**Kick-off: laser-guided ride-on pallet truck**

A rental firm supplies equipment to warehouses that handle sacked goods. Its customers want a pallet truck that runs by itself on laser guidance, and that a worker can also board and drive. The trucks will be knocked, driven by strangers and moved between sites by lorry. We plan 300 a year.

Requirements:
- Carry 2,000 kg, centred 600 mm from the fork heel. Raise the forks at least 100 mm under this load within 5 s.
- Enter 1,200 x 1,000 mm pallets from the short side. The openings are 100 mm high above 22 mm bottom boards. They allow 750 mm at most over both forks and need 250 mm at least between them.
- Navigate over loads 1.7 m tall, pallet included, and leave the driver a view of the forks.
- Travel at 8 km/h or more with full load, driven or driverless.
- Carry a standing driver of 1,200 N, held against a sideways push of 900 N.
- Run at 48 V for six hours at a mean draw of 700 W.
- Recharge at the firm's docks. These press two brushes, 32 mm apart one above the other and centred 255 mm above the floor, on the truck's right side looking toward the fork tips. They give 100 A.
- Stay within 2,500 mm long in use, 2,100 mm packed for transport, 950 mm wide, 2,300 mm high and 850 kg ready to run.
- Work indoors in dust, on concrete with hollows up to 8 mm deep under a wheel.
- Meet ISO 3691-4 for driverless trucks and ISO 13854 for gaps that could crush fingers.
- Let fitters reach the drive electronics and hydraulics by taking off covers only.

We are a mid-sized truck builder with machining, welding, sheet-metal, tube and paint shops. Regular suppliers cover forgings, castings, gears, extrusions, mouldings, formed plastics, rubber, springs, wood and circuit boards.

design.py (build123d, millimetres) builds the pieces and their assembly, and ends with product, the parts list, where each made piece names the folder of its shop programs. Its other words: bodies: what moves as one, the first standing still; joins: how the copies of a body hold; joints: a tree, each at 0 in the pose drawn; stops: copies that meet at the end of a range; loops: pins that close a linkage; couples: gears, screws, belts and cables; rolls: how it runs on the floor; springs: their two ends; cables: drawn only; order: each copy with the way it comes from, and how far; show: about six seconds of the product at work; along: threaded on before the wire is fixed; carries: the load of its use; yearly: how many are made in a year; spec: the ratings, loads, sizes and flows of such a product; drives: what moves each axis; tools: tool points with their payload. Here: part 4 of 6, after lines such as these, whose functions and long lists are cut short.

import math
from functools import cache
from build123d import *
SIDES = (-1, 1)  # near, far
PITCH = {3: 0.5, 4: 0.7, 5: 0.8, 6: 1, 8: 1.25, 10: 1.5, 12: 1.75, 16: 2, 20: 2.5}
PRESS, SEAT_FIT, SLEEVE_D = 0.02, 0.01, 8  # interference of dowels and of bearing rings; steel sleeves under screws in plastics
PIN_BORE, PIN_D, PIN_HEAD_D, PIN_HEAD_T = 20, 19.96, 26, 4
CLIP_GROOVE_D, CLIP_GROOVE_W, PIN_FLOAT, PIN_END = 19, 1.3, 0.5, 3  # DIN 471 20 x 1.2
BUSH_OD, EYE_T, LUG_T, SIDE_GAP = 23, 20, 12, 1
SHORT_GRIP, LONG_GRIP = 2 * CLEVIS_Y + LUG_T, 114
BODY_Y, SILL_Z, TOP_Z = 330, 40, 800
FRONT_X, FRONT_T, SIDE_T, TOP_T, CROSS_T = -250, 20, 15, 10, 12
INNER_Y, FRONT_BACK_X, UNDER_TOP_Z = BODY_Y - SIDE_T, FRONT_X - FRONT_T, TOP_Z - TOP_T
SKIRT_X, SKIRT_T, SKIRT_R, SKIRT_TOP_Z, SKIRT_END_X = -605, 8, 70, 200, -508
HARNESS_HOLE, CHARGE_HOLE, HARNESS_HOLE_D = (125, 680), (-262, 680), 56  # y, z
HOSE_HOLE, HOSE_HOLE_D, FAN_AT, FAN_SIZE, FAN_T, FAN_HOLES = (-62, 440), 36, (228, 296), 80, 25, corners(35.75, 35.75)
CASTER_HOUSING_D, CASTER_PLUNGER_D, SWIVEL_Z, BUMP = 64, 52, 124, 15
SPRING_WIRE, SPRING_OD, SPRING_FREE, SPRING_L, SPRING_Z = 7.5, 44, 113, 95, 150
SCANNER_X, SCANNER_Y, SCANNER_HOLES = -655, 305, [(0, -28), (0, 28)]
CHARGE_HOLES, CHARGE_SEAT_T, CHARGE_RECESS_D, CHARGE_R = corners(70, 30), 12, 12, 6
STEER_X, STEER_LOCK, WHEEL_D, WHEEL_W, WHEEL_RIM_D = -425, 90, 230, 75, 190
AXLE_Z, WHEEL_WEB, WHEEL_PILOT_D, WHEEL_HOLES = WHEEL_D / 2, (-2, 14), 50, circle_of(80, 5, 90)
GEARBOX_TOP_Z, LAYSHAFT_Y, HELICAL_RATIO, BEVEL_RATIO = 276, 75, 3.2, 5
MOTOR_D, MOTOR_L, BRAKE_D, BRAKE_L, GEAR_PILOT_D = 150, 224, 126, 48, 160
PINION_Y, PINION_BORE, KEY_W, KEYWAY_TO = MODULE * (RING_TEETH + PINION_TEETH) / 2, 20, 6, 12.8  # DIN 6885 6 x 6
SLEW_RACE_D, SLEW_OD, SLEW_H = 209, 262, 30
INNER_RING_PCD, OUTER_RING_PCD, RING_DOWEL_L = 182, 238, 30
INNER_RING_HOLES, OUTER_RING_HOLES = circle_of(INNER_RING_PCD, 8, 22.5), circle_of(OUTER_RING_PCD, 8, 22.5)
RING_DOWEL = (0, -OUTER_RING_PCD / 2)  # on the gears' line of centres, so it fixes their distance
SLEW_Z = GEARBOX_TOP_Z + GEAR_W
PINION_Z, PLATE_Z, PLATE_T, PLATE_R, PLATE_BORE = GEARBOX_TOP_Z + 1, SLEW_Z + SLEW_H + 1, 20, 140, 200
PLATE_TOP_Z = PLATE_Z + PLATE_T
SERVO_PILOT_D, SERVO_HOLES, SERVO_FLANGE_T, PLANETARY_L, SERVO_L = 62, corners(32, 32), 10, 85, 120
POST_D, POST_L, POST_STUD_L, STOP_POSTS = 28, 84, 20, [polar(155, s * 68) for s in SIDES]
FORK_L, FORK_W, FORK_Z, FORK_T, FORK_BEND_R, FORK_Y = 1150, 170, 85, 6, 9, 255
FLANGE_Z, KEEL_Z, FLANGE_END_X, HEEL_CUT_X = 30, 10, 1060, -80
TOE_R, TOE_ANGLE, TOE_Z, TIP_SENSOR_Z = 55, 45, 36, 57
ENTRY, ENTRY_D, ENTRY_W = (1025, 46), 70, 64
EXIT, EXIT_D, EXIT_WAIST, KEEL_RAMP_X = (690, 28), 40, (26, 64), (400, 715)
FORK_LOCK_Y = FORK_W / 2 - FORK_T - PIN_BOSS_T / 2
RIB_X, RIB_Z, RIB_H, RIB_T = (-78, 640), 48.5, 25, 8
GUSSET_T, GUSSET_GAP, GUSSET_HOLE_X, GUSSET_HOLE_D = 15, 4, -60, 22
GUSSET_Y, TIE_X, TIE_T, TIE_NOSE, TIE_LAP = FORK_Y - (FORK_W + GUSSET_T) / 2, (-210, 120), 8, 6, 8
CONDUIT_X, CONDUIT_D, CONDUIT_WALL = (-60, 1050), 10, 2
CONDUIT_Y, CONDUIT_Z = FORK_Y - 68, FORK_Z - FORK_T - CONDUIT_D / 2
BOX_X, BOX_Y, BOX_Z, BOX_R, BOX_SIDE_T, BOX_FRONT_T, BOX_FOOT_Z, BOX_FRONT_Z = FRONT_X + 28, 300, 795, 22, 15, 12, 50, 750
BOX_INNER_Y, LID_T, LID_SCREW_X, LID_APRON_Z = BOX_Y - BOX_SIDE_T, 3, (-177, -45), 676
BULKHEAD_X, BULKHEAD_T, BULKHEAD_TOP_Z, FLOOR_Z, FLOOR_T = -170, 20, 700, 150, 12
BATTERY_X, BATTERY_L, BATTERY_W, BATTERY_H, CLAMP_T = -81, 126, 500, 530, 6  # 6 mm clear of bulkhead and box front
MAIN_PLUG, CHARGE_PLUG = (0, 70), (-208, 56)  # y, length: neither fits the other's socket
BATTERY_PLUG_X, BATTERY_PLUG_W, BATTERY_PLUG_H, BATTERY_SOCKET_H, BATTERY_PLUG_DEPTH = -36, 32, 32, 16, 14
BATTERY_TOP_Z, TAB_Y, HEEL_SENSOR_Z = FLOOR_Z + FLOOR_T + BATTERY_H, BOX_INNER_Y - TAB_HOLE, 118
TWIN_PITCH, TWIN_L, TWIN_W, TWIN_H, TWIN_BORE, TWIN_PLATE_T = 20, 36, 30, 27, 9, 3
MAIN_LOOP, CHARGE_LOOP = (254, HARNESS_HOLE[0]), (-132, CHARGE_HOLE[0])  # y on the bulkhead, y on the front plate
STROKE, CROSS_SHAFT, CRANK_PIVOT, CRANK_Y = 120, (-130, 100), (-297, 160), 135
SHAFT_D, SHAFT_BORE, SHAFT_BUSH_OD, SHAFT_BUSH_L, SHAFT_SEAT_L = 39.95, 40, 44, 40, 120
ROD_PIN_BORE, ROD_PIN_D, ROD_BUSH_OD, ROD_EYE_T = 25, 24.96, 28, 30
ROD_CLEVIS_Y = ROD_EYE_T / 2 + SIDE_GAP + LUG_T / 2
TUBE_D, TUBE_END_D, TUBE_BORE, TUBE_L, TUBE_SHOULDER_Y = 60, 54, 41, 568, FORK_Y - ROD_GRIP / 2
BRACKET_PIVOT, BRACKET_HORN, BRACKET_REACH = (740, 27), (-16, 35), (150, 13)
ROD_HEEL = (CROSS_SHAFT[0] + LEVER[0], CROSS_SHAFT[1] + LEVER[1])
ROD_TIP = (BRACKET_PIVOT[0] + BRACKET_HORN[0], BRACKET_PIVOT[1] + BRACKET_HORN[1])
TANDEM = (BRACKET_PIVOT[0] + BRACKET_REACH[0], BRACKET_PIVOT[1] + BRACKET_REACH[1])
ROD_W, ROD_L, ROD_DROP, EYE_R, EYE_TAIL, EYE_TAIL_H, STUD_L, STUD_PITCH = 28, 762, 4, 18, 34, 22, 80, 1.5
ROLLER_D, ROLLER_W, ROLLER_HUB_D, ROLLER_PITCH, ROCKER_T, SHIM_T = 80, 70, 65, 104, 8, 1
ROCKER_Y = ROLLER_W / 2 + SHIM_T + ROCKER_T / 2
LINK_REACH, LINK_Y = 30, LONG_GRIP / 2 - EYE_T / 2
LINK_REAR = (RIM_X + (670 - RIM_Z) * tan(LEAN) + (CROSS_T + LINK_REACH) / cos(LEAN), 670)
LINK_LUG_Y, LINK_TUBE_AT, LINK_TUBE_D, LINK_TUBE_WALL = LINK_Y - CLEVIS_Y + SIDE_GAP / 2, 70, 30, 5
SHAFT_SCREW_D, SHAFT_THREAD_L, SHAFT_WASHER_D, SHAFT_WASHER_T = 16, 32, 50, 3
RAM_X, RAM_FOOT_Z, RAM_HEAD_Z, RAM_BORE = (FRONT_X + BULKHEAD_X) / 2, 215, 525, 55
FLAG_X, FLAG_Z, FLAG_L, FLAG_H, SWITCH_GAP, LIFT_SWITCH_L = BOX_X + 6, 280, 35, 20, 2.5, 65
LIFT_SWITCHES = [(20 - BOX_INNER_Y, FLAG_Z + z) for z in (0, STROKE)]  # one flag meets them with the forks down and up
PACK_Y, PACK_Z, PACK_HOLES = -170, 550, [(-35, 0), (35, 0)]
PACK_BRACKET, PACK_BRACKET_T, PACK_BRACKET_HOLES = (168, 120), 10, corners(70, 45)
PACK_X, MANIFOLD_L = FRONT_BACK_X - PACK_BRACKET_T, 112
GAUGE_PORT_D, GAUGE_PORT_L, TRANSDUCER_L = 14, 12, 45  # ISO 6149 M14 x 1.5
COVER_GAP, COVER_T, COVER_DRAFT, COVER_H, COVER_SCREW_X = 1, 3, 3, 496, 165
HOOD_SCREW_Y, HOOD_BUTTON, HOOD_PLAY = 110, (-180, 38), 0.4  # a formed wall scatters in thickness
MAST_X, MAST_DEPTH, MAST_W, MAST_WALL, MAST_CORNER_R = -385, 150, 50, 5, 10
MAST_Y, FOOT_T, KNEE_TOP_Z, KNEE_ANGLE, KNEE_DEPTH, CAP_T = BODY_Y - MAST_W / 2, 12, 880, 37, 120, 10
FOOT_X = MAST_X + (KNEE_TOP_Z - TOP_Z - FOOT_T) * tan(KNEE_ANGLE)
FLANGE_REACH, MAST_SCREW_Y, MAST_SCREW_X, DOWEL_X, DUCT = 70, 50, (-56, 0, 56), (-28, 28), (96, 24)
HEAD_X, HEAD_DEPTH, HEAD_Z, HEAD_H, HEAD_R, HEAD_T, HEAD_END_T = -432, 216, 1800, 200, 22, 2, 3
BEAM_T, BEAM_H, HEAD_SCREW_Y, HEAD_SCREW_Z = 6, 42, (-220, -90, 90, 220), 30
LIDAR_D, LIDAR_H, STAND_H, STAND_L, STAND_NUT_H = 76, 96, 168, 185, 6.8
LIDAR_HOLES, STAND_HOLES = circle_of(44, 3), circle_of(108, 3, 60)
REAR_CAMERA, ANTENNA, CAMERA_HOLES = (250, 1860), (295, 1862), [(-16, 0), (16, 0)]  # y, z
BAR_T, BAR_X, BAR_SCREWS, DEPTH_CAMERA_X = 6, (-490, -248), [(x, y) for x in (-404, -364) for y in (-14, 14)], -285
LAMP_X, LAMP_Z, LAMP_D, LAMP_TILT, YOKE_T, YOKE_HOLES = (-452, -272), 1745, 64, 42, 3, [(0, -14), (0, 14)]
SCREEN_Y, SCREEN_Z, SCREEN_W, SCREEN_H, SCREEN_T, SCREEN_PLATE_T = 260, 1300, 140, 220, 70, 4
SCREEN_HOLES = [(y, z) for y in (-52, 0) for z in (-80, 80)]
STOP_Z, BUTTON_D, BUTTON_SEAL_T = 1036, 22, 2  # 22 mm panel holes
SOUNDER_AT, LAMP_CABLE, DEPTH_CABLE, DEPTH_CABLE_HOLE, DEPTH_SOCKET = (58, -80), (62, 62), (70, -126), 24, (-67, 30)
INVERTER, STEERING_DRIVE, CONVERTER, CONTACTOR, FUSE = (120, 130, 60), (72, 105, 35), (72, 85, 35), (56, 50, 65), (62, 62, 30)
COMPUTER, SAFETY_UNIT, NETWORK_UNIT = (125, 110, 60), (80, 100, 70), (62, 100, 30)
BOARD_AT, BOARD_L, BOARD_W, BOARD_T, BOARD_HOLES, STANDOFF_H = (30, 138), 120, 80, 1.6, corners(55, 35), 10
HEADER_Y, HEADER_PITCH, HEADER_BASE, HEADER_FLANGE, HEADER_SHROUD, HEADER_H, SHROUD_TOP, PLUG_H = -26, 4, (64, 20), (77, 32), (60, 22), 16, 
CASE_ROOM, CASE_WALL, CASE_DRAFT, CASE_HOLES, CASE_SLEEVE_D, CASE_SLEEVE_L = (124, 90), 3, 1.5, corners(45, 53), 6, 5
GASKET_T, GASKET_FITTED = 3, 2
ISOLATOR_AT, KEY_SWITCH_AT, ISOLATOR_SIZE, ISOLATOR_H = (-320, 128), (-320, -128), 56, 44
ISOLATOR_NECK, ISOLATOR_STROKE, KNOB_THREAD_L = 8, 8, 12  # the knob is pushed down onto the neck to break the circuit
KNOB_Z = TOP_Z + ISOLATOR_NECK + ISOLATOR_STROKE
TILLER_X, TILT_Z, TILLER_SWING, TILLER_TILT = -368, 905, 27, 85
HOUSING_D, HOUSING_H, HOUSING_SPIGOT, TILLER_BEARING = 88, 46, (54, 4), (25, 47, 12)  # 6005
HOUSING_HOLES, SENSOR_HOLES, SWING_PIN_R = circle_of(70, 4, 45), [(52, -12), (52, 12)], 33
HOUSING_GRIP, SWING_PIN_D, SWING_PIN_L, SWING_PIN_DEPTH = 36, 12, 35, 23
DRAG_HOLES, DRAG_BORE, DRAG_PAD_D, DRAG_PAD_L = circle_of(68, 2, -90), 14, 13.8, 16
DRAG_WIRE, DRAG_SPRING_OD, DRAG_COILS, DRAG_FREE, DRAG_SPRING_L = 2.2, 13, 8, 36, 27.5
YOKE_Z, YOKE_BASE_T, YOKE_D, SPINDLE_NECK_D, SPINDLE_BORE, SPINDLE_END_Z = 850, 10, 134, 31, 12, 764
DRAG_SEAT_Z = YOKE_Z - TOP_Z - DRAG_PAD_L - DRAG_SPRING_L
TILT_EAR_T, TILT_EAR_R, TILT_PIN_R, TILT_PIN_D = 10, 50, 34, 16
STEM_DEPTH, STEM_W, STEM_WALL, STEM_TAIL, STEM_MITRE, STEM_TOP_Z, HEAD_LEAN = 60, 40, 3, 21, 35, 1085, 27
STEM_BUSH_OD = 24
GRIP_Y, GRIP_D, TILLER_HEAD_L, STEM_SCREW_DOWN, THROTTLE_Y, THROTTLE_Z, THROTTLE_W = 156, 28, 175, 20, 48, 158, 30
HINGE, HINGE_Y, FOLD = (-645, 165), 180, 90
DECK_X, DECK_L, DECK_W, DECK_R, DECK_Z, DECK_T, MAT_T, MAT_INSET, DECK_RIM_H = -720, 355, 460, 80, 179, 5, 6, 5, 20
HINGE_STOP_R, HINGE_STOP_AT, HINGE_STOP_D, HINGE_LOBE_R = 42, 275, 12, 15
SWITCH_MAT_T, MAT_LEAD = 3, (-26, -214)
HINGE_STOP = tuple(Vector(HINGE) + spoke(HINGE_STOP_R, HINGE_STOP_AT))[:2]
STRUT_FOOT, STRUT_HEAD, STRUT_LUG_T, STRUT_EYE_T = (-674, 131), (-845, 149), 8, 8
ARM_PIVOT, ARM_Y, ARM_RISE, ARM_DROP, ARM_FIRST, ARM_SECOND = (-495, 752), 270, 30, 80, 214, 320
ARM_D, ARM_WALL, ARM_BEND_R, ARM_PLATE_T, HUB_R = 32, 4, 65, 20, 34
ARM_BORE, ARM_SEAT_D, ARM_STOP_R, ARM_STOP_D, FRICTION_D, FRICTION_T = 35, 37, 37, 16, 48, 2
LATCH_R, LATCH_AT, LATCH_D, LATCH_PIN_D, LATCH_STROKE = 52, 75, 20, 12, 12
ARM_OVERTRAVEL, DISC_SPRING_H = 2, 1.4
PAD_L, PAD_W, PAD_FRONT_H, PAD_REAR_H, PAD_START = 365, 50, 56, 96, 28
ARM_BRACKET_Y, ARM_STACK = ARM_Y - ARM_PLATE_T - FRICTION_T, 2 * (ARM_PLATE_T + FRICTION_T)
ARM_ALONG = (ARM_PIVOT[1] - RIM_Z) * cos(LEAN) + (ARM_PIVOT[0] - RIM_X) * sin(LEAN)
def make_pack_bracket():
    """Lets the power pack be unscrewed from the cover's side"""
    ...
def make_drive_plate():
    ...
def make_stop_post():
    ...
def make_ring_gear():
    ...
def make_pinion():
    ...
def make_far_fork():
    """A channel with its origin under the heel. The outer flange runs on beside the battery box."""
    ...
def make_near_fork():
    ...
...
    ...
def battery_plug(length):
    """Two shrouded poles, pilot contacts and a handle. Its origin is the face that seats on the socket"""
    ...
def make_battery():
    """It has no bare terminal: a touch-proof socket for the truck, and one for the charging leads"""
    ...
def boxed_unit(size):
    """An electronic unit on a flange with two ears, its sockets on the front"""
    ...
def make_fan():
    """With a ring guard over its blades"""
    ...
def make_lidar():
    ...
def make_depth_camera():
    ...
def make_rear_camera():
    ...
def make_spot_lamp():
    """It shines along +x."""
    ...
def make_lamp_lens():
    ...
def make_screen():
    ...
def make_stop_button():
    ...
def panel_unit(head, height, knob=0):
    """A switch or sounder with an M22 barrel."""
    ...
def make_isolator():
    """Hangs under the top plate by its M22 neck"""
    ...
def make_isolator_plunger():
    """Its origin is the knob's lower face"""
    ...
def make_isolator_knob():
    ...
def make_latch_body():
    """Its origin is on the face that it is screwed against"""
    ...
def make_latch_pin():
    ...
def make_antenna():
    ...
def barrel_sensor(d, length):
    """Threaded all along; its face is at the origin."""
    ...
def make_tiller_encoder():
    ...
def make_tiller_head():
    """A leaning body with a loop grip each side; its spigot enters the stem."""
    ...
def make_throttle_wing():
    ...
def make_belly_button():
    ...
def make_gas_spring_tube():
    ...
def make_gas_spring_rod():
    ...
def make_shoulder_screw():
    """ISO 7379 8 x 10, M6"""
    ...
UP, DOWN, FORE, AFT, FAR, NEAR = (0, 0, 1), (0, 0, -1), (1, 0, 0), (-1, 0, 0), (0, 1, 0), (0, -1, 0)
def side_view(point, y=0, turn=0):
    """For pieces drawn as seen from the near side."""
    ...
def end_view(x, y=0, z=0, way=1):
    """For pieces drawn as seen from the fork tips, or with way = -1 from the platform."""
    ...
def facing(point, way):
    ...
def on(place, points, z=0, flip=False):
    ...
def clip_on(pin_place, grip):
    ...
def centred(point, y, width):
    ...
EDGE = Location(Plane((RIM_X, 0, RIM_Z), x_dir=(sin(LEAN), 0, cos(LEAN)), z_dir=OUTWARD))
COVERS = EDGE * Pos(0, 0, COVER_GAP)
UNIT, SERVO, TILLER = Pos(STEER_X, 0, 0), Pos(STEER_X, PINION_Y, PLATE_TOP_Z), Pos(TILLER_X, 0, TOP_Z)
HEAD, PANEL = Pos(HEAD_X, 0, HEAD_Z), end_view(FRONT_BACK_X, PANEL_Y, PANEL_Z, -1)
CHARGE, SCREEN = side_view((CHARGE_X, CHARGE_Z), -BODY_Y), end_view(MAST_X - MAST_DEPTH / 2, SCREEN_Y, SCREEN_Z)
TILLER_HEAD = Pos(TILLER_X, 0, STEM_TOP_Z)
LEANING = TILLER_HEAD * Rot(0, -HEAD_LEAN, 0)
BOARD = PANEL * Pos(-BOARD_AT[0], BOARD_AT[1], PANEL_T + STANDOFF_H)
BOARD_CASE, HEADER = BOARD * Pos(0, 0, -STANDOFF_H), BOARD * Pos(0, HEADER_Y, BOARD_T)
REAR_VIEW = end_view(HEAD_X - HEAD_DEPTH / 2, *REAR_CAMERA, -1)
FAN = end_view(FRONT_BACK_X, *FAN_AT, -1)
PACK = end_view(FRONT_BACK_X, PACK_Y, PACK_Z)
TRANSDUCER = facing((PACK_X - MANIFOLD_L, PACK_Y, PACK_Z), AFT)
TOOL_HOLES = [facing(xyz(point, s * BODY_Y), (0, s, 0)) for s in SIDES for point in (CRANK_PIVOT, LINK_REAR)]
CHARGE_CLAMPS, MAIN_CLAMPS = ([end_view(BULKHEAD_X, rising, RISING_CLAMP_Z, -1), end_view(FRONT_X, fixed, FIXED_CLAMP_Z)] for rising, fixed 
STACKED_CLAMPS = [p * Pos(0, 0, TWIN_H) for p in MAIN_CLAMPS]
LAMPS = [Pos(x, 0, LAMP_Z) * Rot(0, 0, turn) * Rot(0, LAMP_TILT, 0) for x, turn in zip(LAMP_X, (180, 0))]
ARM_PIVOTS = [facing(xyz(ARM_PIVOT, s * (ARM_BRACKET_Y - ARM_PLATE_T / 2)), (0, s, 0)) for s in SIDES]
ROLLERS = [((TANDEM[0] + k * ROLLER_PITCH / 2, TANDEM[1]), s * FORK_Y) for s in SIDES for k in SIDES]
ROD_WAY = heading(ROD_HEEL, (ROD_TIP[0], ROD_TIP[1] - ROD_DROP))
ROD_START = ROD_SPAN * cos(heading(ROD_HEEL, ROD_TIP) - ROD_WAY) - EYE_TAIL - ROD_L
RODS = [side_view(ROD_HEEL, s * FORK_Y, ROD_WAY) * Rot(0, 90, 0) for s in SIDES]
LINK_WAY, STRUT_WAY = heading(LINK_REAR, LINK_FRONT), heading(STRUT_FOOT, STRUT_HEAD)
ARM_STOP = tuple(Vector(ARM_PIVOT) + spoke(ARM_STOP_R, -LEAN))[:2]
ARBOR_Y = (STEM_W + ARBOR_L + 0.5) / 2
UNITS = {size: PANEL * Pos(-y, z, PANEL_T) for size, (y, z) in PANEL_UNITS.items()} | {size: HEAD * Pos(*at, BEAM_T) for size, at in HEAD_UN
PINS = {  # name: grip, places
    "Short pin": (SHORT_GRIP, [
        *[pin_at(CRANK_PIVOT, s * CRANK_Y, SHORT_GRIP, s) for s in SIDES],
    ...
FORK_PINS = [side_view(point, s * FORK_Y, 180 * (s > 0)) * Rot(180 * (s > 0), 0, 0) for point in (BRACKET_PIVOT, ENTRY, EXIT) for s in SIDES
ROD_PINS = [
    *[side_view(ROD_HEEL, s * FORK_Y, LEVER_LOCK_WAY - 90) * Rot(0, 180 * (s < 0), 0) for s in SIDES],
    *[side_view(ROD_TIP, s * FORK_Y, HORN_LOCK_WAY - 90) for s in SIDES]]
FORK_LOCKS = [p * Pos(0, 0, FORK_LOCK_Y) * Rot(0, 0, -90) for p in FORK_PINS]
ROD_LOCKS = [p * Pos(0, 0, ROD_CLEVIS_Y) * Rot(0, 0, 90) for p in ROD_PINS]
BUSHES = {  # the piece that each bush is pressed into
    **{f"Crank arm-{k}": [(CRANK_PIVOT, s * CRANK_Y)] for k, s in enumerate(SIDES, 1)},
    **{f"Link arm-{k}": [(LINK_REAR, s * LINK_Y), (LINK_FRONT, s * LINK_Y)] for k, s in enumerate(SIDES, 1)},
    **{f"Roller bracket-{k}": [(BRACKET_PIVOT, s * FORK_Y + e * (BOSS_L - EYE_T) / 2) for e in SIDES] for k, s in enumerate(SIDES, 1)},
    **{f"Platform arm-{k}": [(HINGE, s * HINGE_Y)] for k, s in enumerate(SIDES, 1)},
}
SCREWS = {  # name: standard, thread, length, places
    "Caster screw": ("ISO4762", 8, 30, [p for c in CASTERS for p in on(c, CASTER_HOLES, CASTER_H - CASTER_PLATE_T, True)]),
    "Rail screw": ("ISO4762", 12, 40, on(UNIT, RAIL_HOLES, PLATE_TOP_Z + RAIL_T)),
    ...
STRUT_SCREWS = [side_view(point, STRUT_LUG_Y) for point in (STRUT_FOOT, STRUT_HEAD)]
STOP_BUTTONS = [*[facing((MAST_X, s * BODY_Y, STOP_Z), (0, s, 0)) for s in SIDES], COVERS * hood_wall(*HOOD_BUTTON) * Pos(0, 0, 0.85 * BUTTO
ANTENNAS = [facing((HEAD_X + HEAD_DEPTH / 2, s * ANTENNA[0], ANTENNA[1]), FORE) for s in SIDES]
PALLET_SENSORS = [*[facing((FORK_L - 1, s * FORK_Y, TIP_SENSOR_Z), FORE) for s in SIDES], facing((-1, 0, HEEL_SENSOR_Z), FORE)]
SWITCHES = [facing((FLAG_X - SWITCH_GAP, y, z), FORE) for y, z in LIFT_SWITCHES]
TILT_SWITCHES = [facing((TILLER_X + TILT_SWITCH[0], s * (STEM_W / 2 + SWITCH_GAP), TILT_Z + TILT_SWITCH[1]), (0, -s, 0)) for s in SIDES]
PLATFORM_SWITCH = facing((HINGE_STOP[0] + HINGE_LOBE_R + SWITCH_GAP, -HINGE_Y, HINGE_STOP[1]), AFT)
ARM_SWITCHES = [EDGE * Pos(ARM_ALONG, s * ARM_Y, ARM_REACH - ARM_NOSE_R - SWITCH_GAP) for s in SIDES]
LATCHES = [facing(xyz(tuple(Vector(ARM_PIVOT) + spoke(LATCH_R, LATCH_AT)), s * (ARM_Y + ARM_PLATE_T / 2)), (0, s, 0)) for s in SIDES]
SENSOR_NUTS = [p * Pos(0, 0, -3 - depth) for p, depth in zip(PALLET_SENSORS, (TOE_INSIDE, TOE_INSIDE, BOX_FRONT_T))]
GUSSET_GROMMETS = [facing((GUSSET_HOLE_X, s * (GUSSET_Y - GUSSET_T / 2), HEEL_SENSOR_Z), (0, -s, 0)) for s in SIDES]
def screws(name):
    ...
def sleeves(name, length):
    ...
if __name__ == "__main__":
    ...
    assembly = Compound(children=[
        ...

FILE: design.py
        *[facing((FRONT_X, *hole), FORE) * grommet(HARNESS_HOLE_D, FRONT_T) for hole in (CHARGE_HOLE, HARNESS_HOLE)],  # Harness grommet
        *[p * make_blanking_plug() for p in TOOL_HOLES],  # Blanking plug
        *[p * make_cable_clamp() for p in CHARGE_CLAMPS + MAIN_CLAMPS + STACKED_CLAMPS],  # Cable clamp
        *[p * Pos(0, 0, TWIN_H) * make_clamp_plate() for p in CHARGE_CLAMPS + STACKED_CLAMPS],  # Clamp plate
        *screws("Cable clamp screw"),  # Cable clamp screw
        *screws("Clamp stack screw"),  # Clamp stack screw

        UNIT * Pos(0, 0, PLATE_Z) * make_drive_plate(),  # Drive plate-1
        *screws("Rail screw"),  # Rail screw
        *[p * make_stop_post() for p in on(UNIT, STOP_POSTS, PLATE_Z)],  # Stop post
        UNIT * Pos(0, 0, PLATE_Z - SLEW_H) * make_slewing_outer_ring(),  # Slewing outer ring-1
        UNIT * Pos(0, 0, SLEW_Z) * make_slewing_inner_ring(),  # Slewing inner ring-1
        UNIT * Pos(*RING_DOWEL, PLATE_TOP_Z - RING_DOWEL_L - 2) * dowel(8, RING_DOWEL_L),  # Ring dowel-1
        *screws("Outer ring screw"),  # Outer ring screw
        *screws("Inner ring screw"),  # Inner ring screw
        UNIT * Pos(0, 0, GEARBOX_TOP_Z) * make_ring_gear(),  # Ring gear-1
        UNIT * make_traction_gearbox(),  # Traction gearbox-1
        UNIT * Pos(0, LAYSHAFT_Y, 0) * make_traction_layshaft(),  # Traction layshaft-1
        UNIT * Pos(0, 0, AXLE_Z) * make_traction_output(),  # Traction output shaft-1
        UNIT * make_traction_stator(),  # Traction motor stator-1
        UNIT * make_traction_rotor(),  # Traction motor rotor-1
        UNIT * Pos(0, 0, MOTOR_TOP_Z) * make_brake(),  # Traction brake-1
        UNIT * Pos(0, 0, MOTOR_TOP_Z + BRAKE_L) * make_traction_encoder(),  # Traction encoder-1
        UNIT * Pos(0, 0, AXLE_Z) * make_drive_wheel_hub(),  # Drive wheel hub-1
        UNIT * Pos(0, 0, AXLE_Z) * make_drive_tyre(),  # Drive tyre-1
        *screws("Wheel screw"),  # Wheel screw
        SERVO * make_steering_gearbox(),  # Steering gearbox-1
        SERVO * Rot(0, 0, -90) * make_steering_output(),  # Steering output shaft-1
        SERVO * Pos(0, 0, PLANETARY_L) * make_steering_stator(),  # Steering motor stator-1
        SERVO * Pos(0, 0, PLANETARY_L) * make_steering_rotor(),  # Steering motor rotor-1
        SERVO * Pos(0, 0, PLANETARY_L + SERVO_L) * make_steering_encoder(),  # Steering encoder-1
        *screws("Servo screw"),  # Servo screw
        Pos(STEER_X, PINION_Y, PINION_Z) * Rot(0, 0, -90) * make_pinion(),  # Pinion-1
        SCREWS["Pinion screw"][3][0] * Pos(0, 0, -3) * ring(9, 28, 3),  # End washer-1
        *screws("Pinion screw"),  # Pinion screw

        Pos(0, -FORK_Y, 0) * make_near_fork(),  # Near fork-1
        Pos(0, FORK_Y, 0) * make_far_fork(),  # Far fork-1
        *[Pos(RIB_X[0], s * FORK_Y + e * (FORK_W / 2 - FORK_T - RIB_T / 2), RIB_Z) * Rot(0, 90, 0) * make_fork_rib() for s in SIDES for e in SIDES],  # Fork rib
        *[side_view(point, s * FORK_Y + e * s * FORK_LOCK_Y) * make_pin_boss() for e in (1, -1) for point in (BRACKET_PIVOT, ENTRY, EXIT) for s in SIDES],  # Pin boss
        *[Pos(CONDUIT_X[0], s * CONDUIT_Y, CONDUIT_Z) * Rot(0, 90, 0) * make_fork_conduit() for s in SIDES],  # Fork conduit
        *[side_view((0, 0), s * GUSSET_Y) * make_heel_gusset() for s in SIDES],  # Heel gusset
        *[Pos(0, s * FORK_Y, BOX_FOOT_Z - TIE_T / 2) * Rot(90 * (1 - s), 0, 0) * make_heel_tie() for s in SIDES],  # Heel tie
        *[p * grommet(GUSSET_HOLE_D, GUSSET_T) for p in GUSSET_GROMMETS],  # Gusset grommet
        end_view(FLAG_X, FLAG_L / 2 - BOX_INNER_Y, FLAG_Z) * make_switch_flag(),  # Switch flag-1
        *[Pos(BULKHEAD_X + BULKHEAD_T / 2, y, BULKHEAD_TOP_Z) * make_edge_trim() for y, _ in (CHARGE_LOOP, MAIN_LOOP)],  # Edge trim
        *[Pos(FLANGE_END_X, s * FORK_Y, FORK_Z) * make_toe_plate() for s in SIDES],  # Toe plate
        *[Pos(FLANGE_END_X, s * FORK_Y, TOE_Z) * make_toe_band() for s in SIDES],  # Toe band
        *[side_view((0, 0), s * (BOX_Y - BOX_SIDE_T / 2)) * make_box_side() for s in SIDES],  # Box side
        end_view(0) * make_box_front(),  # Box front-1
        end_view(BULKHEAD_X) * make_bulkhead(),  # Bulkhead-1
        Pos(BATTERY_X, 0, FLOOR_Z) * make_battery_floor(),  # Battery floor-1
        Pos(BATTERY_X, 0, FLOOR_Z + FLOOR_T) * make_battery(),  # Battery-1
        Pos(BATTERY_X + BATTERY_PLUG_X, MAIN_PLUG[0], BATTERY_TOP_Z + BATTERY_SOCKET_H) * battery_plug(MAIN_PLUG[1]),  # Battery plug-1
        Pos(BATTERY_X + BATTERY_PLUG_X, CHARGE_PLUG[0], BATTERY_TOP_Z + BATTERY_SOCKET_H) * battery_plug(CHARGE_PLUG[1]),  # Charging plug-1
        Pos(BATTERY_X, 0, BATTERY_TOP_Z) * make_battery_clamp(),  # Battery clamp-1
        *screws("Clamp screw"),  # Clamp screw
        Pos(0, 0, BOX_Z) * make_lid(),  # Lid-1
        *screws("Lid screw"),  # Lid screw
        *[p * barrel_sensor(18, 45) for p in PALLET_SENSORS],  # Pallet sensor
        *[p * nut(18, 24, 4) for p in SENSOR_NUTS],  # Sensor nut
        *[p * barrel_sensor(12, LIFT_SWITCH_L) for p in SWITCHES],  # Lift switch
        *[end_view(x, *at, way) * nut(12, 17, 4) for x, way in ((FRONT_BACK_X, -1), (FRONT_X, 1)) for at in LIFT_SWITCHES],  # Switch nut
        *[p * barrel_sensor(12, 45) for p in TILT_SWITCHES],  # Tilt switch
        *[p * Pos(0, 0, STEM_W / 2 + SWITCH_GAP - LONG_GRIP / 2 - 4) * nut(12, 17, 4) for p in TILT_SWITCHES],  # Switch nut
        PLATFORM_SWITCH * barrel_sensor(12, 45),  # Platform switch-1
        end_view(SKIRT_X + SKIRT_T, -HINGE_Y, HINGE_STOP[1]) * nut(12, 17, 4),  # Switch nut-7
        *[p * barrel_sensor(12, 45) for p in ARM_SWITCHES],  # Arm switch
        *[EDGE * Pos(ARM_ALONG, s * ARM_Y, -CROSS_T - 4) * nut(12, 17, 4) for s in SIDES],  # Switch nut

        side_view(CROSS_SHAFT) * make_cross_tube(),  # Cross tube-1
        side_view(CROSS_SHAFT) * make_cross_shaft(),  # Cross shaft-1
        *screws("Shaft screw"),  # Shaft screw
        *[p * Pos(0, 0, -SHAFT_WASHER_T) * ring(SHAFT_SCREW_D + 1, SHAFT_WASHER_D, SHAFT_WASHER_T) for p in SCREWS["Shaft screw"][3]],  # Shaft washer
        *[centred(CROSS_SHAFT, s * ((TUBE_L + SHAFT_BUSH_L) / 2 - depth), SHAFT_BUSH_L) * ring(SHAFT_BORE + 0.01, SHAFT_BUSH_OD, SHAFT_BUSH_L) for depth in (SHAFT_BUSH_L, SHAFT_SEAT_L) for s in SIDES],  # Shaft bush
        *[side_view(CROSS_SHAFT, s * CRANK_Y) * make_crank_arm() for s in SIDES],  # Crank arm
        *[side_view(CROSS_SHAFT, s * FORK_Y + e * ROD_CLEVIS_Y) * make_crank_lever() for s in SIDES for e in SIDES],  # Crank lever
        *[side_view(point, s * FORK_Y, ROD_WAY + turn) * make_rod_eye() for point, turn in ((ROD_HEEL, 0), (ROD_TIP, 180)) for s in SIDES],  # Rod eye
        *[centred(point, s * FORK_Y, ROD_EYE_T) * ring(ROD_PIN_BORE + 0.04, ROD_BUSH_OD, ROD_EYE_T) for point in (ROD_HEEL, ROD_TIP) for s in SIDES],  # Rod bush
        *[r * Pos(0, 0, EYE_TAIL) * make_rod_stud() for r in RODS],  # Rod stud
        *[r * Pos(0, 0, ROD_START - 10) * nut(20, 30, 10) for r in RODS],  # Rod lock nut
        *[r * Pos(0, 0, ROD_START) * make_push_rod() for r in RODS],  # Push rod
        *[side_view(BRACKET_PIVOT, s * FORK_Y) * make_roller_bracket() for s in SIDES],  # Roller bracket
        *[side_view(TANDEM, s * FORK_Y + e * ROCKER_Y) * make_rocker_plate() for s in SIDES for e in SIDES],  # Rocker plate
        *[centred(TANDEM, s * FORK_Y + e * ROCKER_Y, ROCKER_T) * ring(PIN_BORE + 0.04, BUSH_OD, ROCKER_T) for s in SIDES for e in SIDES],  # Rocker bush
        *[side_view(*r) * make_roller_axle() for r in ROLLERS],  # Roller axle
        *[side_view(*r) * make_roller_hub() for r in ROLLERS],  # Roller hub
        *[side_view(*r) * make_roller_tyre() for r in ROLLERS],  # Roller tyre
        *[centred(p, y + e * (ROLLER_W - 14) / 2, 14) * ring(20, 28.6, 14) for p, y in ROLLERS for e in SIDES],  # Roller bearing inner ring
        *[centred(p, y + e * (ROLLER_W - 14) / 2, 14) * ring(29.2, 47, 14) for p, y in ROLLERS for e in SIDES],  # Roller bearing outer ring
        *[centred(p, y + e * (ROLLER_W + SHIM_T) / 2, SHIM_T) * ring(20.1, 28, SHIM_T) for p, y in ROLLERS for e in SIDES],  # Roller shim
        *[side_view(ENTRY, s * FORK_Y) * make_entry_roller() for s in SIDES],  # Entry roller
        *[side_view(EXIT, s * FORK_Y) * make_exit_roller() for s in SIDES],  # Exit roller
        *[side_view(LINK_REAR, s * LINK_Y, LINK_WAY) * make_link_arm() for s in SIDES],  # Link arm
        side_view(LINK_REAR, 0, LINK_WAY) * Pos(LINK_TUBE_AT, 0, 0) * make_link_tube(),  # Link tube-1
        *[centred(*seat, EYE_T) * ring(PIN_BORE + 0.04, BUSH_OD, EYE_T) for seats in BUSHES.values() for seat in seats],  # Bush
        *[p * make_short_pin() for p in PINS["Short pin"][1]],  # Short pin
        *[p * make_long_pin() for p in PINS["Long pin"][1]],  # Long pin
        *[p * make_fork_pin() for p in FORK_PINS],  # Fork pin
        *[p * make_rod_pin() for p in ROD_PINS],  # Rod pin
        *[p * spring_pin(30) for p in FORK_LOCKS],  # Fork spring pin
        *[p * spring_pin(36) for p in ROD_LOCKS],  # Rod spring pin
        *[clip_on(p, grip) * circlip(CLIP_GROOVE_D, 23.6) for grip, places in PINS.values() for p in places],  # Pin circlip
        Pos(RAM_X, 0, RAM_FOOT_Z) * make_cylinder_barrel(),  # Cylinder barrel-1
        Pos(RAM_X, 0, RAM_HEAD_Z) * make_cylinder_rod(),  # Cylinder rod-1
        Pos(PACK_X, PACK_Y, PACK_Z) * make_power_pack(),  # Power pack-1
        TRANSDUCER * make_pressure_transducer(),  # Pressure transducer-1
        PACK * Pos(0, 0, -PACK_BRACKET_T) * make_pack_bracket(),  # Pack bracket-1
        *screws("Pack bracket screw"),  # Pack bracket screw
        *screws("Pack screw"),  # Pack screw

        PANEL * make_electrical_plate(),  # Electrical plate-1
        *screws("Panel screw"),  # Panel screw
        UNITS[INVERTER] * boxed_unit(INVERTER),  # Traction inverter-1
        UNITS[STEERING_DRIVE] * boxed_unit(STEERING_DRIVE),  # Steering drive-1
        UNITS[CONVERTER] * boxed_unit(CONVERTER),  # Converter-1
        UNITS[CONTACTOR] * boxed_unit(CONTACTOR),  # Main contactor-1
        UNITS[FUSE] * boxed_unit(FUSE),  # Fuse box-1
        *screws("Drive box screw"),  # Drive box screw
        *[p * make_standoff() for p in on(BOARD, BOARD_HOLES, -STANDOFF_H)],  # Standoff
        BOARD * make_io_board(),  # IO board-1
        *screws("Board screw"),  # Board screw
        HEADER * make_io_header(),  # IO header-1
        HEADER * Pos(0, 0, HEADER_H) * make_header_gasket(),  # Header gasket-1
        BOARD_CASE * make_cover_gasket(),  # Cover gasket-1
        BOARD_CASE * Pos(0, 0, GASKET_FITTED) * make_board_cover(),  # Board cover-1
        *[p * ring(4.3, CASE_SLEEVE_D, CASE_SLEEVE_L) for p in on(BOARD_CASE, CASE_HOLES)],  # Board cover sleeve
        *screws("Board cover screw"),  # Board cover screw
        HEADER * make_io_plug(),  # IO plug-1
        FAN * make_fan(),  # Fan-1
        *screws("Fan screw"),  # Fan screw
        Pos(*ISOLATOR_AT, UNDER_TOP_Z) * make_isolator(),  # Battery isolator-1
        Pos(*ISOLATOR_AT, KNOB_Z) * make_isolator_plunger(),  # Isolator plunger-1
        Pos(*ISOLATOR_AT, KNOB_Z) * make_isolator_knob(),  # Isolator knob-1
        Pos(*KEY_SWITCH_AT, TOP_Z) * panel_unit(30, 8, 16),  # Mode key switch-1
        *[p * make_stop_button() for p in STOP_BUTTONS],  # Stop button
        COVERS * hood_wall(*HOOD_BUTTON) * ring(BUTTON_D + 0.2, 29, BUTTON_SEAL_T),  # Button seal-1
        COVERS * hood_wall(*HOOD_BUTTON) * Pos(0, 0, -COVER_T - 6) * nut(BUTTON_D, 27, 6),  # Button nut-1
        Pos(*ISOLATOR_AT, TOP_Z) * nut(BUTTON_D, 27, 6),  # Button nut-2

        TILLER * make_tiller_housing(),  # Tiller housing-1
        *screws("Housing screw"),  # Housing screw
        *[TILLER * Pos(0, 0, z) * ring(25, 32, 12) for z in (-HOUSING_SPIGOT[1], HOUSING_H - 12)],  # Tiller bearing inner ring
        *[TILLER * Pos(0, 0, z) * ring(32.6, 47, 12) for z in (-HOUSING_SPIGOT[1], HOUSING_H - 12)],  # Tiller bearing outer ring
        TILLER * Pos(0, 0, HOUSING_H) * make_tiller_spindle(),  # Tiller spindle-1
        TILLER * Pos(0, 0, -HOUSING_SPIGOT[1] - 1.45) * circlip(23.9, 29.9),  # Spindle circlip-1
        TILLER * Pos(SWING_PIN_R, 0, HOUSING_H - SWING_PIN_DEPTH) * dowel(SWING_PIN_D, SWING_PIN_L),  # Swing stop-1
        *[p * make_friction_spring() for p in on(TILLER, DRAG_HOLES, DRAG_SEAT_Z)],  # Friction spring
        *[p * make_friction_pad() for p in on(TILLER, DRAG_HOLES, DRAG_SEAT_Z + DRAG_SPRING_L)],  # Friction pad
        TILLER * Pos(0, 0, -TOP_T) * make_tiller_encoder(),  # Tiller encoder-1
        TILLER * Pos(0, 0, -TOP_T - 21) * ring(TILLER_BEARING[0] + SEAT_FIT, 34, 20),  # Tiller encoder hub-1
        *screws("Encoder screw"),  # Encoder screw
        Pos(TILLER_X, 0, YOKE_Z) * make_yoke_base(),  # Yoke base-1
        *[side_view((TILLER_X, TILT_Z), s * (LONG_GRIP - TILT_EAR_T) / 2) * make_yoke_ear() for s in SIDES],  # Yoke ear
        Pos(TILLER_X, 0, TILT_Z) * make_tiller_stem(),  # Tiller stem-1
        centred((TILLER_X, TILT_Z), 0, STEM_W) * ring(PIN_BORE + 0.04, STEM_BUSH_OD, STEM_W),  # Stem bush-1
        centred((TILLER_X, TILT_Z + TILT_PIN_R), 0, 120) * dowel(TILT_PIN_D, 120),  # Tilt stop-1
        *[side_view((TILLER_X, TILT_Z), s * ARBOR_Y) * make_spring_arbor() for s in SIDES],  # Spring arbor
        *[side_view((TILLER_X, TILT_Z), s * ARBOR_Y) * make_tiller_spring() for s in SIDES],  # Tiller spring
        TILLER_HEAD * make_tiller_head(),  # Tiller head-1
        *[LEANING * Pos(0, s * (THROTTLE_Y + THROTTLE_W / 2), THROTTLE_Z) * make_throttle_wing() for s in SIDES],  # Throttle wing
        LEANING * Pos(0, 0, TILLER_HEAD_L + 12) * make_belly_button(),  # Belly button-1
        *screws("Tiller head screw"),  # Tiller head screw

        Pos(DECK_X, 0, DECK_Z) * make_deck(),  # Deck-1
        Pos(DECK_X, 0, DECK_Z) * make_deck_rim(),  # Deck rim-1
        Pos(DECK_X, 0, DECK_Z + DECK_T) * make_switch_mat(),  # Switch mat-1
        Pos(DECK_X, 0, DECK_Z + DECK_T + SWITCH_MAT_T) * make_mat(),  # Mat-1
        *[side_view(HINGE, s * HINGE_Y) * make_platform_arm() for s in SIDES],  # Platform arm
        *[centred(HINGE_STOP, s * HINGE_Y, 45) * dowel(HINGE_STOP_D, 45) for s in SIDES],  # Platform stop
        side_view(STRUT_FOOT, 0, STRUT_WAY) * make_gas_spring_tube(),  # Gas spring tube-1
        side_view(STRUT_HEAD, 0, STRUT_WAY) * make_gas_spring_rod(),  # Gas spring rod-1
        *[p * make_shoulder_screw() for p in STRUT_SCREWS],  # Shoulder screw
        *[p * make_arm_pivot() for p in ARM_PIVOTS],  # Arm pivot
        *[centred(ARM_STOP, s * (ARM_BRACKET_Y + ARM_Y) / 2, 40) * dowel(ARM_STOP_D, 40) for s in SIDES],  # Arm stop
        *[p * Pos(0, 0, z) * make_friction_washer() for p in ARM_PIVOTS for z in (ARM_PLATE_T, ARM_STACK - FRICTION_T)],  # Friction washer
        *[p * Pos(0, 0, ARM_STACK) * ring(13.5, 44, 4) for p in ARM_PIVOTS],  # Pressure washer

        *[p * Pos(0, 0, ARM_STACK + 4) * ring(12.2, 25, DISC_SPRING_H) for p in ARM_PIVOTS],  # Disc spring
        *[p * Pos(0, 0, ARM_STACK + 4 + DISC_SPRING_H) * nut(12, 18, 10.8, 3.6) for p in ARM_PIVOTS],  # Arm nut
        *[side_view(ARM_PIVOT, s * ARM_Y) * make_arm_hub() for s in SIDES],  # Arm hub
        *[p * make_latch_body() for p in LATCHES],  # Latch body
        *[p * make_latch_pin() for p in LATCHES],  # Latch pin
        *[side_view(ARM_PIVOT, s * ARM_Y) * make_arm_tube() for s in SIDES],  # Arm tube
        *[side_view(ARM_PIVOT, s * ARM_Y) * Pos(ARM_ELBOW[0] - PAD_START, ARM_ELBOW[1], 0) * make_arm_pad() for s in SIDES],  # Arm pad

        *[Pos(FOOT_X, s * MAST_Y, TOP_Z) * Rot(0, 0, 90 * (1 - s)) * make_mast_foot() for s in SIDES],  # Mast foot
        *[Pos(FOOT_X + x, s * (MAST_Y - MAST_SCREW_Y), UNDER_TOP_Z + 1) * dowel(8, 20) for s in SIDES for x in DOWEL_X],  # Mast dowel
        *screws("Foot screw"),  # Foot screw
        *[Pos(FOOT_X, s * MAST_Y, TOP_Z + FOOT_T) * Rot(0, -KNEE_ANGLE, 0) * make_mast_knee() for s in SIDES],  # Mast knee
        Pos(MAST_X, -MAST_Y, KNEE_TOP_Z) * make_near_upright(),  # Near upright-1
        Pos(MAST_X, MAST_Y, KNEE_TOP_Z) * make_far_upright(),  # Far upright-1
        *[Pos(MAST_X, s * MAST_Y, HEAD_Z - CAP_T / 2) * Rot(90 * (1 - s), 0, 0) * Pos(0, 0, -CAP_T / 2) * make_mast_cap() for s in SIDES],  # Mast cap
        SCREEN * make_screen_plate(),  # Screen plate-1
        SCREEN * Pos(0, 0, -SCREEN_PLATE_T) * make_screen(),  # Touch screen-1
        *screws("Screen screw"),  # Screen screw
        HEAD * make_head_beam(),  # Head beam-1
        *screws("Beam screw"),  # Beam screw
        UNITS[COMPUTER] * boxed_unit(COMPUTER),  # Navigation computer-1
        UNITS[SAFETY_UNIT] * boxed_unit(SAFETY_UNIT),  # Safety controller-1
        UNITS[NETWORK_UNIT] * boxed_unit(NETWORK_UNIT),  # Network switch-1
        *screws("Head box screw"),  # Head box screw
        HEAD * Pos(*SOUNDER_AT, 0) * Rot(180, 0, 0) * panel_unit(34, 10),  # Sounder-1
        HEAD * Pos(*LAMP_CABLE, BEAM_T) * grommet(14, BEAM_T),  # Beam grommet-1
        HEAD * Pos(*DEPTH_CABLE, BEAM_T) * grommet(DEPTH_CABLE_HOLE, BEAM_T),  # Camera grommet-1
        *[p * make_levelling_stud() for p in on(HEAD, STAND_HOLES, STAND_L + 0.2)],  # Levelling stud
        *[p * nut(8, 13, STAND_NUT_H) for z in (BEAM_T, STAND_H - STAND_NUT_H, STAND_H + BEAM_T) for p in on(HEAD, STAND_HOLES, z)],  # Levelling nut
        HEAD * Pos(0, 0, STAND_H) * make_lidar_plate(),  # Lidar plate-1
        HEAD * Pos(0, 0, BEAM_T + STAND_H) * make_lidar(),  # Navigation lidar-1
        *screws("Lidar screw"),  # Lidar screw
        Pos(0, 0, HEAD_Z) * make_lamp_bar(),  # Lamp bar-1
        *screws("Bar screw"),  # Bar screw
        Pos(DEPTH_CAMERA_X, 0, HEAD_Z) * make_depth_camera(),  # Depth camera-1
        *screws("Depth camera screw"),  # Depth camera screw
        *[Pos(x, 0, HEAD_Z - BAR_T) * make_lamp_yoke() for x in LAMP_X],  # Lamp yoke
        *screws("Yoke screw"),  # Yoke screw
        *[p * make_spot_lamp() for p in LAMPS],  # Spot lamp
        *[p * make_lamp_lens() for p in LAMPS],  # Lamp lens
        *screws("Lamp screw"),  # Lamp screw
        HEAD * make_head_cover(),  # Head cover-1
        *[side_view((HEAD_X, HEAD_Z), s * (BODY_Y - HEAD_END_T / 2)) * make_head_end() for s in SIDES],  # Head end
        *screws("Head cover screw"),  # Head cover screw
        REAR_VIEW * make_rear_camera(),  # Rear camera-1
        *screws("Rear camera screw"),  # Rear camera screw
        *[p * make_antenna() for p in ANTENNAS],  # Antenna
        *[p * Pos(0, 0, -HEAD_T - 4) * nut(8, 13, 4) for p in ANTENNAS],  # Antenna nut

        COVERS * make_drive_cover(),  # Drive cover-1
        *sleeves("Cover screw", COVER_T + 0.1),  # Cover sleeve
        *screws("Cover screw"),  # Cover screw
        COVERS * make_hood(),  # Hood-1
        *sleeves("Hood screw", COVER_T + 0.1 + HOOD_PLAY),  # Hood sleeve
        *screws("Hood screw"),  # Hood screw
        EDGE * make_near_corner_cap(),  # Near corner cap-1
        EDGE * make_far_corner_cap(),  # Far corner cap-1
        *sleeves("Cap screw", COVER_T + 0.1),  # Cover sleeve
        *screws("Cap screw"),  # Cap screw
    ])


# ---------------------------------------------------------------- the product

BLACK, DARK, ZINC, BRIGHT = "#1b1d1f paint", "#26292c plastic", "zinc steel", "steel"
S355, S235, ALLOY = "structural steel S355", "mild steel S235", "alloy steel 42CrMo4"
MADE = {
    (S355, BLACK): "Front plate, Near side plate, Far side plate, Top plate, Cross plate, Caster shelf, Drive rail, Crank lug, Cylinder lug, Link lug, Hinge lug, "
    "Skirt, Strut lug, Deck lug, Arm bracket, Drive plate, Fork rib, Pin boss, Heel gusset, Heel tie, Near fork, Far fork, Toe plate, Box side, Box front, Bulkhead, Battery floor, Cross tube, Crank arm, Crank lever, "
    "Link arm, Link tube, Platform arm, Arm hub, Arm tube, Yoke base, Yoke ear, Tiller spindle, Mast foot, Mast cap",
    (S235, BLACK): "Cover tab, Gap guard, Switch flag, Fork conduit, Bumper tube, Scanner shelf, Bumper tab, Toe band, Lid, Tiller stem, Deck, Deck rim, Mast knee, Near upright, "
    "Far upright, Screen plate, Head beam, Lidar plate, Lamp bar, Lamp yoke, Head cover, Head end",
    (S355, ZINC): "Rod eye, Rod stud, Push rod, Rocker plate, Battery clamp",
    (S235, ZINC): "Caster shim, Pack bracket",
    ("steel C45", ZINC): "Stop post, Arm pivot",
    ("steel C45", "blackened steel"): "Roller axle",
    (S355, BRIGHT): "Roller hub",
    (ALLOY, "blackened steel"): "Ring gear, Pinion, Short pin, Long pin, Fork pin, Rod pin, Cross shaft",  # bought quenched and tempered
    ("cast steel", BLACK): "Roller bracket",
    ("spring steel", "blackened steel"): "Tiller spring, Friction spring",
    ("phosphor bronze", "bronze"): "Friction washer",
    ("aluminium 6061-T6", BLACK): "Tiller housing",
    ("aluminium 5052-H32", "aluminium"): "Electrical plate",
    ("copper", "copper"): "Charging contact, Contact post",
    ("phenolic laminate", "#2f9e58 plastic"): "Charging block",
    ("phenolic laminate", "#6b4526 plastic"): "Friction pad",
    ("PC V0", "clear"): "Board cover",
    ("acetal (POM)", "#d8d6cc plastic"): "Entry roller, Exit roller, Spring arbor",
    ("TPU", "#4a4038 plastic"): "Roller tyre",
    ("rubber EPDM", "#3b3a48 rubber"): "Mat",
    ("foam", "black rubber"): "Arm pad, Cover gasket, Header gasket",
    ("ABS", "#d8261c plastic"): "Drive cover",
    ("ASA", DARK): "Hood",
    ("ABS", "#6d7074 plastic"): "Near corner cap, Far corner cap",
    ("FR4", "green plastic"): "IO board",
}


def thread(d, start, end, male=False, pitch=None):
    return {"male": male, "d": d, "pitch": pitch or PITCH[d], "from": list(start), "to": list(end)}


def tapped(d, points, start, end, axis="z"):
    k = "xyz".index(axis)
    return [thread(d, (*p[:k], start, *p[k:]), (*p[:k], end, *p[k:])) for p in points]


def stud(d, pitch, length):
    return [thread(d, (0, 0, 0), (0, 0, -length), True, pitch)]


def bought(name, grams, finish=DARK, **more):
    return {"bought": name, "grams": grams, "finish": finish, **more}


TRACTION = "drive unit: PMSM motor 48 V 2.5 kW 7.2 N m 3600 rpm, helical and bevel gearbox 16:1, load-dependent spring brake 24 V, 12 N m empty to 32 N m laden by a pilot from the lift, two-channel encoder"
STEERING = "servo motor 48 V 400 W 1.27 N m 3000 rpm with planetary gearbox 40:1 and multi-turn absolute encoder"
SLEWING, CYLINDER = "four-point slewing ring bearing 160 x 262 x 30, sealed", f"hydraulic cylinder, single-acting, {RAM_BORE} bore x {STROKE} stroke, 160 bar"
WHEEL = "drive wheel 230 x 75, polyurethane on iron, 1,200 kg"
CASTER = f"spring-loaded swivel castor 100 x 36, polyurethane, 500 kg, {BUMP} travel, preloaded spring 80 N/mm with ground ends, {SPRING_FREE} free"
TILLER_UNIT, GAS = "tiller head 24 V CAN with throttle, belly switch, lift keys and horn", "gas spring 400 N, 70 stroke, with eyes"
LAMP, ANGLE = "blue LED spot lamp 24 V 10 W", "hollow-shaft absolute safety encoder 25 mm with clamp ring, 24 V, two channels: CAN and SSI, PL d"
LATCH, PROXIMITY = "index plunger M20 x 1.5, 12 mm pin, spring-loaded, 12 stroke", "inductive proximity switch M12 x 1, 24 V, 4 mm range, two outputs"
ISOLATOR = "battery isolator switch 48 V 200 A, push-pull with detent, M22 neck"
PACK_UNIT = "hydraulic power pack 48 V 1.5 kW, 4.8 l/min, with contactor, check and lowering valves, relief valve set and sealed at 120 bar"
IRON, GREY = "#4b5056 paint", "#8b9096 paint"
BOUGHT = {
    "Traction gearbox": bought(TRACTION, 19000, IRON, material="cast iron", threads=tapped(8, INNER_RING_HOLES, GEARBOX_TOP_Z, GEARBOX_TOP_Z - 13)),
    "Traction layshaft": bought(TRACTION, 1800, BRIGHT),
    "Traction output shaft": bought(TRACTION, 3400, BRIGHT, threads=tapped(12, WHEEL_HOLES, WHEEL_WEB[1], WHEEL_WEB[1] + 24, "y")),
    "Traction motor stator": bought(TRACTION, 13000, GREY),
    "Traction motor rotor": bought(TRACTION, 7000, BRIGHT),
    "Traction brake": bought(TRACTION, 3800, "blackened steel"),
    "Traction encoder": bought(TRACTION, 200),
    "Drive wheel hub": bought(WHEEL, 6100, IRON, material="cast iron"),
    "Drive tyre": bought(WHEEL, 1200, "#7a3a22 plastic", material="TPU"),
    "Slewing inner ring": bought(SLEWING, 3200, BRIGHT),
    "Slewing outer ring": bought(SLEWING, 4500, BRIGHT, threads=tapped(8, OUTER_RING_HOLES, SLEW_H, 0)),
    "Steering gearbox": bought(STEERING, 1500, "aluminium"),
    "Steering output shaft": bought(STEERING, 700, BRIGHT, threads=tapped(8, [(0, 0)], PINION_Z - PLATE_TOP_Z + 0.5, PINION_Z - PLATE_TOP_Z + 20)),
    "Steering motor stator": bought(STEERING, 1000, BLACK),
    "Steering motor rotor": bought(STEERING, 600, BRIGHT),
    "Steering encoder": bought(STEERING, 120, "#b02018 plastic"),
    "Caster plate": bought(CASTER, 1400, BLACK),
    "Caster plunger": bought(CASTER, 900, BRIGHT),
    "Caster spring": bought(CASTER, 350, "blackened steel", material="spring steel"),
    "Caster fork": bought(CASTER, 900, BLACK),
    "Caster wheel": bought(CASTER, 1200, "#3a342e plastic"),
    "Cylinder barrel": bought(CYLINDER, 3900, BLACK),
    "Cylinder rod": bought(CYLINDER, 2300, "chrome"),
    "Power pack": bought(PACK_UNIT, 13500, IRON, threads=[*tapped(10, PACK_HOLES, 0, -20, "x"), thread(GAUGE_PORT_D, (-MANIFOLD_L, 0, 0), (GAUGE_PORT_L + 3 - MANIFOLD_L, 0, 0), pitch=1.5)]),
    "Pressure transducer": bought("pressure transducer 0 to 160 bar, M14 x 1.5, 24 V, analogue output", 70, BRIGHT, threads=stud(GAUGE_PORT_D, 1.5, GAUGE_PORT_L)),
    "Battery": bought("LiFePO4 battery 48 V 105 Ah in a steel case, with BMS, 200 A fuse, protection, thermistors and two touch-proof sockets", 100000, "#27415f paint"),
    "Battery plug": bought("battery plug 160 A, two poles and CAN pilots, keyed, touch-proof, with handle and cable grip", 220, "#8b9096 plastic"),
    "Charging plug": bought("battery plug 120 A, two poles, keyed, touch-proof, with handle and cable grip", 170, "#27558f plastic"),
    "IO header": bought("sealed board header, 35 ways at 4 mm pitch, 8 A, upright, keyed, IP67", 45, material="PBT-GF30"),
    "IO plug": bought("sealed plug, 35 ways, keyed, with latch, wire seals and strain relief, IP67", 50, material="PBT-GF30"),
    "Traction inverter": bought("PMSM inverter 48 V 200 A peak, CAN, with logic supply, precharge, encoder output and safe torque off", 1700, GREY),
    "Steering drive": bought("servo drive 48 V 30 A peak, CAN, with logic supply, encoder output and safe torque off", 450, GREY),
    "Converter": bought("isolated DC-DC converter 48 V to 24 V 300 W", 500, "aluminium"),
    "Main contactor": bought("contactor 48 V 200 A, coil 24 V, with mirror contact", 450),
    "Fuse box": bought("fuse box 58 V, five ways: 125 A main, 50 A pump, 20 A steering, 10 A converter, 5 A logic", 260),
    "Navigation computer": bought("fanless computer 24 V 40 W, CAN and Ethernet", 1200, GREY),
    "Safety controller": bought("safety controller 24 V, two channels, PL d, with speed monitor and relay outputs", 450, "yellow plastic"),
    "Network switch": bought("Ethernet switch 24 V with wireless client", 300),
    "Safety scanner": bought("safety laser scanner 24 V, 275 degrees, 4 m field", 700, threads=tapped(6, SCANNER_HOLES, 0, 12)),
    "Safety edge": bought("rubber safety edge 25 x 25 with 8k2 contact strip, self-adhesive", 900, "black rubber", material="rubber EPDM"),
    "Switch mat": bought("pressure-sensitive switch mat 345 x 450 x 3, 24 V, four wires, self-adhesive", 600, "black rubber", material="rubber NBR"),
    "Navigation lidar": bought("navigation lidar 24 V, 360 degrees, 30 m", 600, threads=tapped(5, LIDAR_HOLES, 0, 10)),
    "Depth camera": bought("depth camera 24 V, Ethernet", 750, threads=tapped(5, [(-20, y) for y, _ in CAMERA_HOLES], 0, 10)),
    "Rear camera": bought("camera 24 V, Ethernet", 280, threads=tapped(5, CAMERA_HOLES, 0, 10)),
    "Spot lamp": bought(LAMP, 300, BLACK, threads=[t for s in SIDES for t in tapped(5, [(0, 0)], s * (LAMP_D / 2 + 2), s * (LAMP_D / 2 - 8), "y")]),
    "Lamp lens": bought(LAMP, 20, "#19a7ff plastic"),
    "Touch screen": bought("touch screen 7 inch 24 V in its housing", 1300, threads=tapped(5, SCREEN_HOLES, 0, -10)),
    "Stop button": bought("emergency stop button M22, two NC contacts, with a moulded 3 m lead", 60, "#d8362c plastic", threads=stud(BUTTON_D, 1.5, 24)),
    "Button seal": bought("rubber sealing washer 22 x 29 x 2", 1, "black rubber", material="rubber NBR"),
    "Button nut": bought("lock nut M22 x 1.5", 5, threads=[thread(BUTTON_D, (0, 0, 0), (0, 0, 6), pitch=1.5)]),
    "Battery isolator": bought(ISOLATOR, 240, threads=[thread(BUTTON_D, (0, 0, TOP_T + ISOLATOR_NECK), (0, 0, 0), True, 1.5)]),
    "Isolator plunger": bought(ISOLATOR, 20, BRIGHT, threads=[thread(10, (0, 0, KNOB_THREAD_L), (0, 0, 0), True)]),
    "Isolator knob": bought("mushroom knob 46, M10", 30, threads=tapped(10, [(0, 0)], 0, KNOB_THREAD_L)),
    "Latch body": bought(LATCH, 60, "blackened steel", threads=stud(LATCH_D, 1.5, ARM_PLATE_T)),
    "Latch pin": bought(LATCH, 50),
    "Platform stop": bought("hardened dowel ISO 8734 12 x 45", 40, BRIGHT, material="bearing steel 100Cr6"),
    "Mode key switch": bought("key switch M22, manual or automatic, two channels", 60, threads=stud(BUTTON_D, 1.5, 26)),
    "Sounder": bought("sounder M22 24 V", 30, threads=stud(BUTTON_D, 1.5, 26)),
    "Antenna": bought("stub antenna 2.4 and 5 GHz, M8", 25, threads=stud(8, 1.25, 12)),
    "Pallet sensor": bought("photoelectric sensor M18 x 1, 24 V, 400 mm range, two outputs and test input", 45, "chrome", threads=stud(18, 1, 45)),
    **{f"{name} switch": bought(PROXIMITY, 25, "chrome", threads=stud(12, 1, 45)) for name in ("Tilt", "Platform", "Arm")},
    "Lift switch": bought(f"{PROXIMITY}, long body", 35, "chrome", threads=stud(12, 1, LIFT_SWITCH_L)),
    "Tiller encoder": bought(ANGLE, 90),
    "Tiller encoder hub": bought(ANGLE, 30, "aluminium"),
    "Tiller head": bought(TILLER_UNIT, 1300, threads=[t for s in SIDES for t in tapped(6, [(0, -STEM_SCREW_DOWN)], s * (STEM_W / 2 - STEM_WALL - 0.2), 0, "y")]),
    "Throttle wing": bought(TILLER_UNIT, 25, "#c8281e plastic"),
    "Belly button": bought(TILLER_UNIT, 40, "#c8281e plastic"),
    "Gas spring tube": bought(GAS, 110, BLACK),
    "Gas spring rod": bought(GAS, 50, "chrome"),
    "Shoulder screw": bought("shoulder screw ISO 7379 8 x 10, M6", 11, "blackened steel", threads=stud(6, 1, STRUT_LUG_T)),
    "Bush": bought("composite plain bush 20 x 23 x 20", 15, "bronze", material="phosphor bronze"),
    "Rocker bush": bought("composite plain bush 20 x 23 x 8", 6, "bronze", material="phosphor bronze"),
    "Rod bush": bought("composite plain bush 25 x 28 x 30", 28, "bronze", material="phosphor bronze"),
    "Shaft bush": bought("composite plain bush 40 x 44 x 40", 80, "bronze", material="phosphor bronze"),
    "Stem bush": bought("oil-filled sintered bronze bush 20 x 24 x 40", 38, "bronze", material="sintered bronze"),
    "Fork spring pin": bought("spring pin ISO 8752 5 x 30", 3, "blackened steel", material="spring steel"),
    "Rod spring pin": bought("spring pin ISO 8752 5 x 36", 4, "blackened steel", material="spring steel"),
    "Cable lug": bought("cable lug DIN 46235, 25 mm2, M8, tinned copper", 16, "tin", material="copper"),
    "Lug sleeve": bought("heat-shrink sleeve 16/5, adhesive-lined, 24 long", 1, "black rubber", material="rubber EPDM"),
    "Terminal boot": bought("insulating terminal boot for an M8 lug, 25 mm2", 6, "black rubber", material="rubber EPDM"),
    "Cable clamp": bought("twin cable clamp DIN 3015-3, group 1D, 2 x 9 mm, polyamide", 18, material="PA6"),
    "Clamp plate": bought("cover plate DIN 3015-3, group 1D", 20, ZINC),
    "Edge trim": bought("edge trim for a 20 mm plate, self-adhesive, 52 long", 8, "black rubber", material="rubber EPDM"),
    "Blanking plug": bought("ribbed blanking plug for a 24 mm hole", 3, "black rubber", material="rubber EPDM"),
    "Board cover sleeve": bought(f"steel spacer sleeve {CASE_SLEEVE_D} x 4.3 x {CASE_SLEEVE_L}", 0.5, ZINC),
    "Terminal washer": bought("conical spring washer DIN 6796 M8", 3, ZINC, material="spring steel"),
    "Pin circlip": bought("circlip DIN 471 20 x 1.2", 2, "blackened steel", material="spring steel", flexible=True),
    "Spindle circlip": bought("circlip DIN 471 25 x 1.2", 2, "blackened steel", material="spring steel", flexible=True),
    "Roller shim": bought("shim DIN 988 20 x 28 x 1", 2, BRIGHT),
    "End washer": bought("washer DIN 440 M8", 13, ZINC),
    "Shaft washer": bought("washer ISO 7093 M16", 41, ZINC),
    "Pressure washer": bought("washer DIN 440 M12", 43, ZINC),
    "Disc spring": bought("disc spring DIN 2093 C 25 x 12.2 x 0.7, 1.6 free, 300 N as fitted", 2, "blackened steel", material="spring steel"),
    "Sensor nut": bought("lock nut M18 x 1", 7, "chrome", threads=[thread(18, (0, 0, 0), (0, 0, 4), pitch=1)]),
    "Switch nut": bought("lock nut M12 x 1", 4, "chrome", threads=[thread(12, (0, 0, 0), (0, 0, 4), pitch=1)]),
    "Fan": bought("fan 80 x 25, 24 V 3 W, with finger guard", 90),
    **{f"{name} sleeve": bought(f"steel spacer sleeve 8 x 6.3 x {length:g}", round(0.15 * length, 1), ZINC) for name, length in (("Block", CHARGE_SEAT_T), ("Cover", COVER_T + 0.1), ("Hood", COVER_T + 0.1 + HOOD_PLAY))},
    **{f"{name} grommet": bought(f"rubber grommet for a {hole} mm hole in a {wall} mm wall", 2, "black rubber", material="rubber EPDM")
       for name, hole, wall in (("Skirt", 22, SKIRT_T), ("Hose", HOSE_HOLE_D, FRONT_T), ("Harness", HARNESS_HOLE_D, FRONT_T), ("Beam", 14, BEAM_T), ("Camera", DEPTH_CABLE_HOLE, BEAM_T),
                                ("Gusset", GUSSET_HOLE_D, GUSSET_T))},
    "Standoff": bought("hexagon standoff M3 x 10, male and female", 2, "brass", threads=[*stud(3, 0.5, 6), thread(3, (0, 0, STANDOFF_H), (0, 0, STANDOFF_H - 7))]),
    **{name: {"bought": standard} for standard, names in {
        "BEARING 6204": ("Roller bearing inner ring", "Roller bearing outer ring"), "BEARING 6005": ("Tiller bearing inner ring", "Tiller bearing outer ring"),
        "ISO10642 M6x30": ("Contact screw",), "ISO7040 M6": ("Contact nut",), "ISO7040 M12": ("Arm nut",),
        "ISO4035 M20x1.5": ("Rod lock nut",), "ISO4035 M8": ("Antenna nut",), "ISO4032 M8": ("Levelling nut",), f"ROD M8x{STAND_L}": ("Levelling stud",),
        f"ISO2338 {SWING_PIN_D}x{SWING_PIN_L}": ("Swing stop",), f"ISO2338 {TILT_PIN_D}x120": ("Tilt stop",), f"ISO2338 {ARM_STOP_D}x40": ("Arm stop",), "ISO2338 8x20": ("Mast dowel",),
        f"ISO2338 8x{RING_DOWEL_L}": ("Ring dowel",),
    }.items() for name in names},
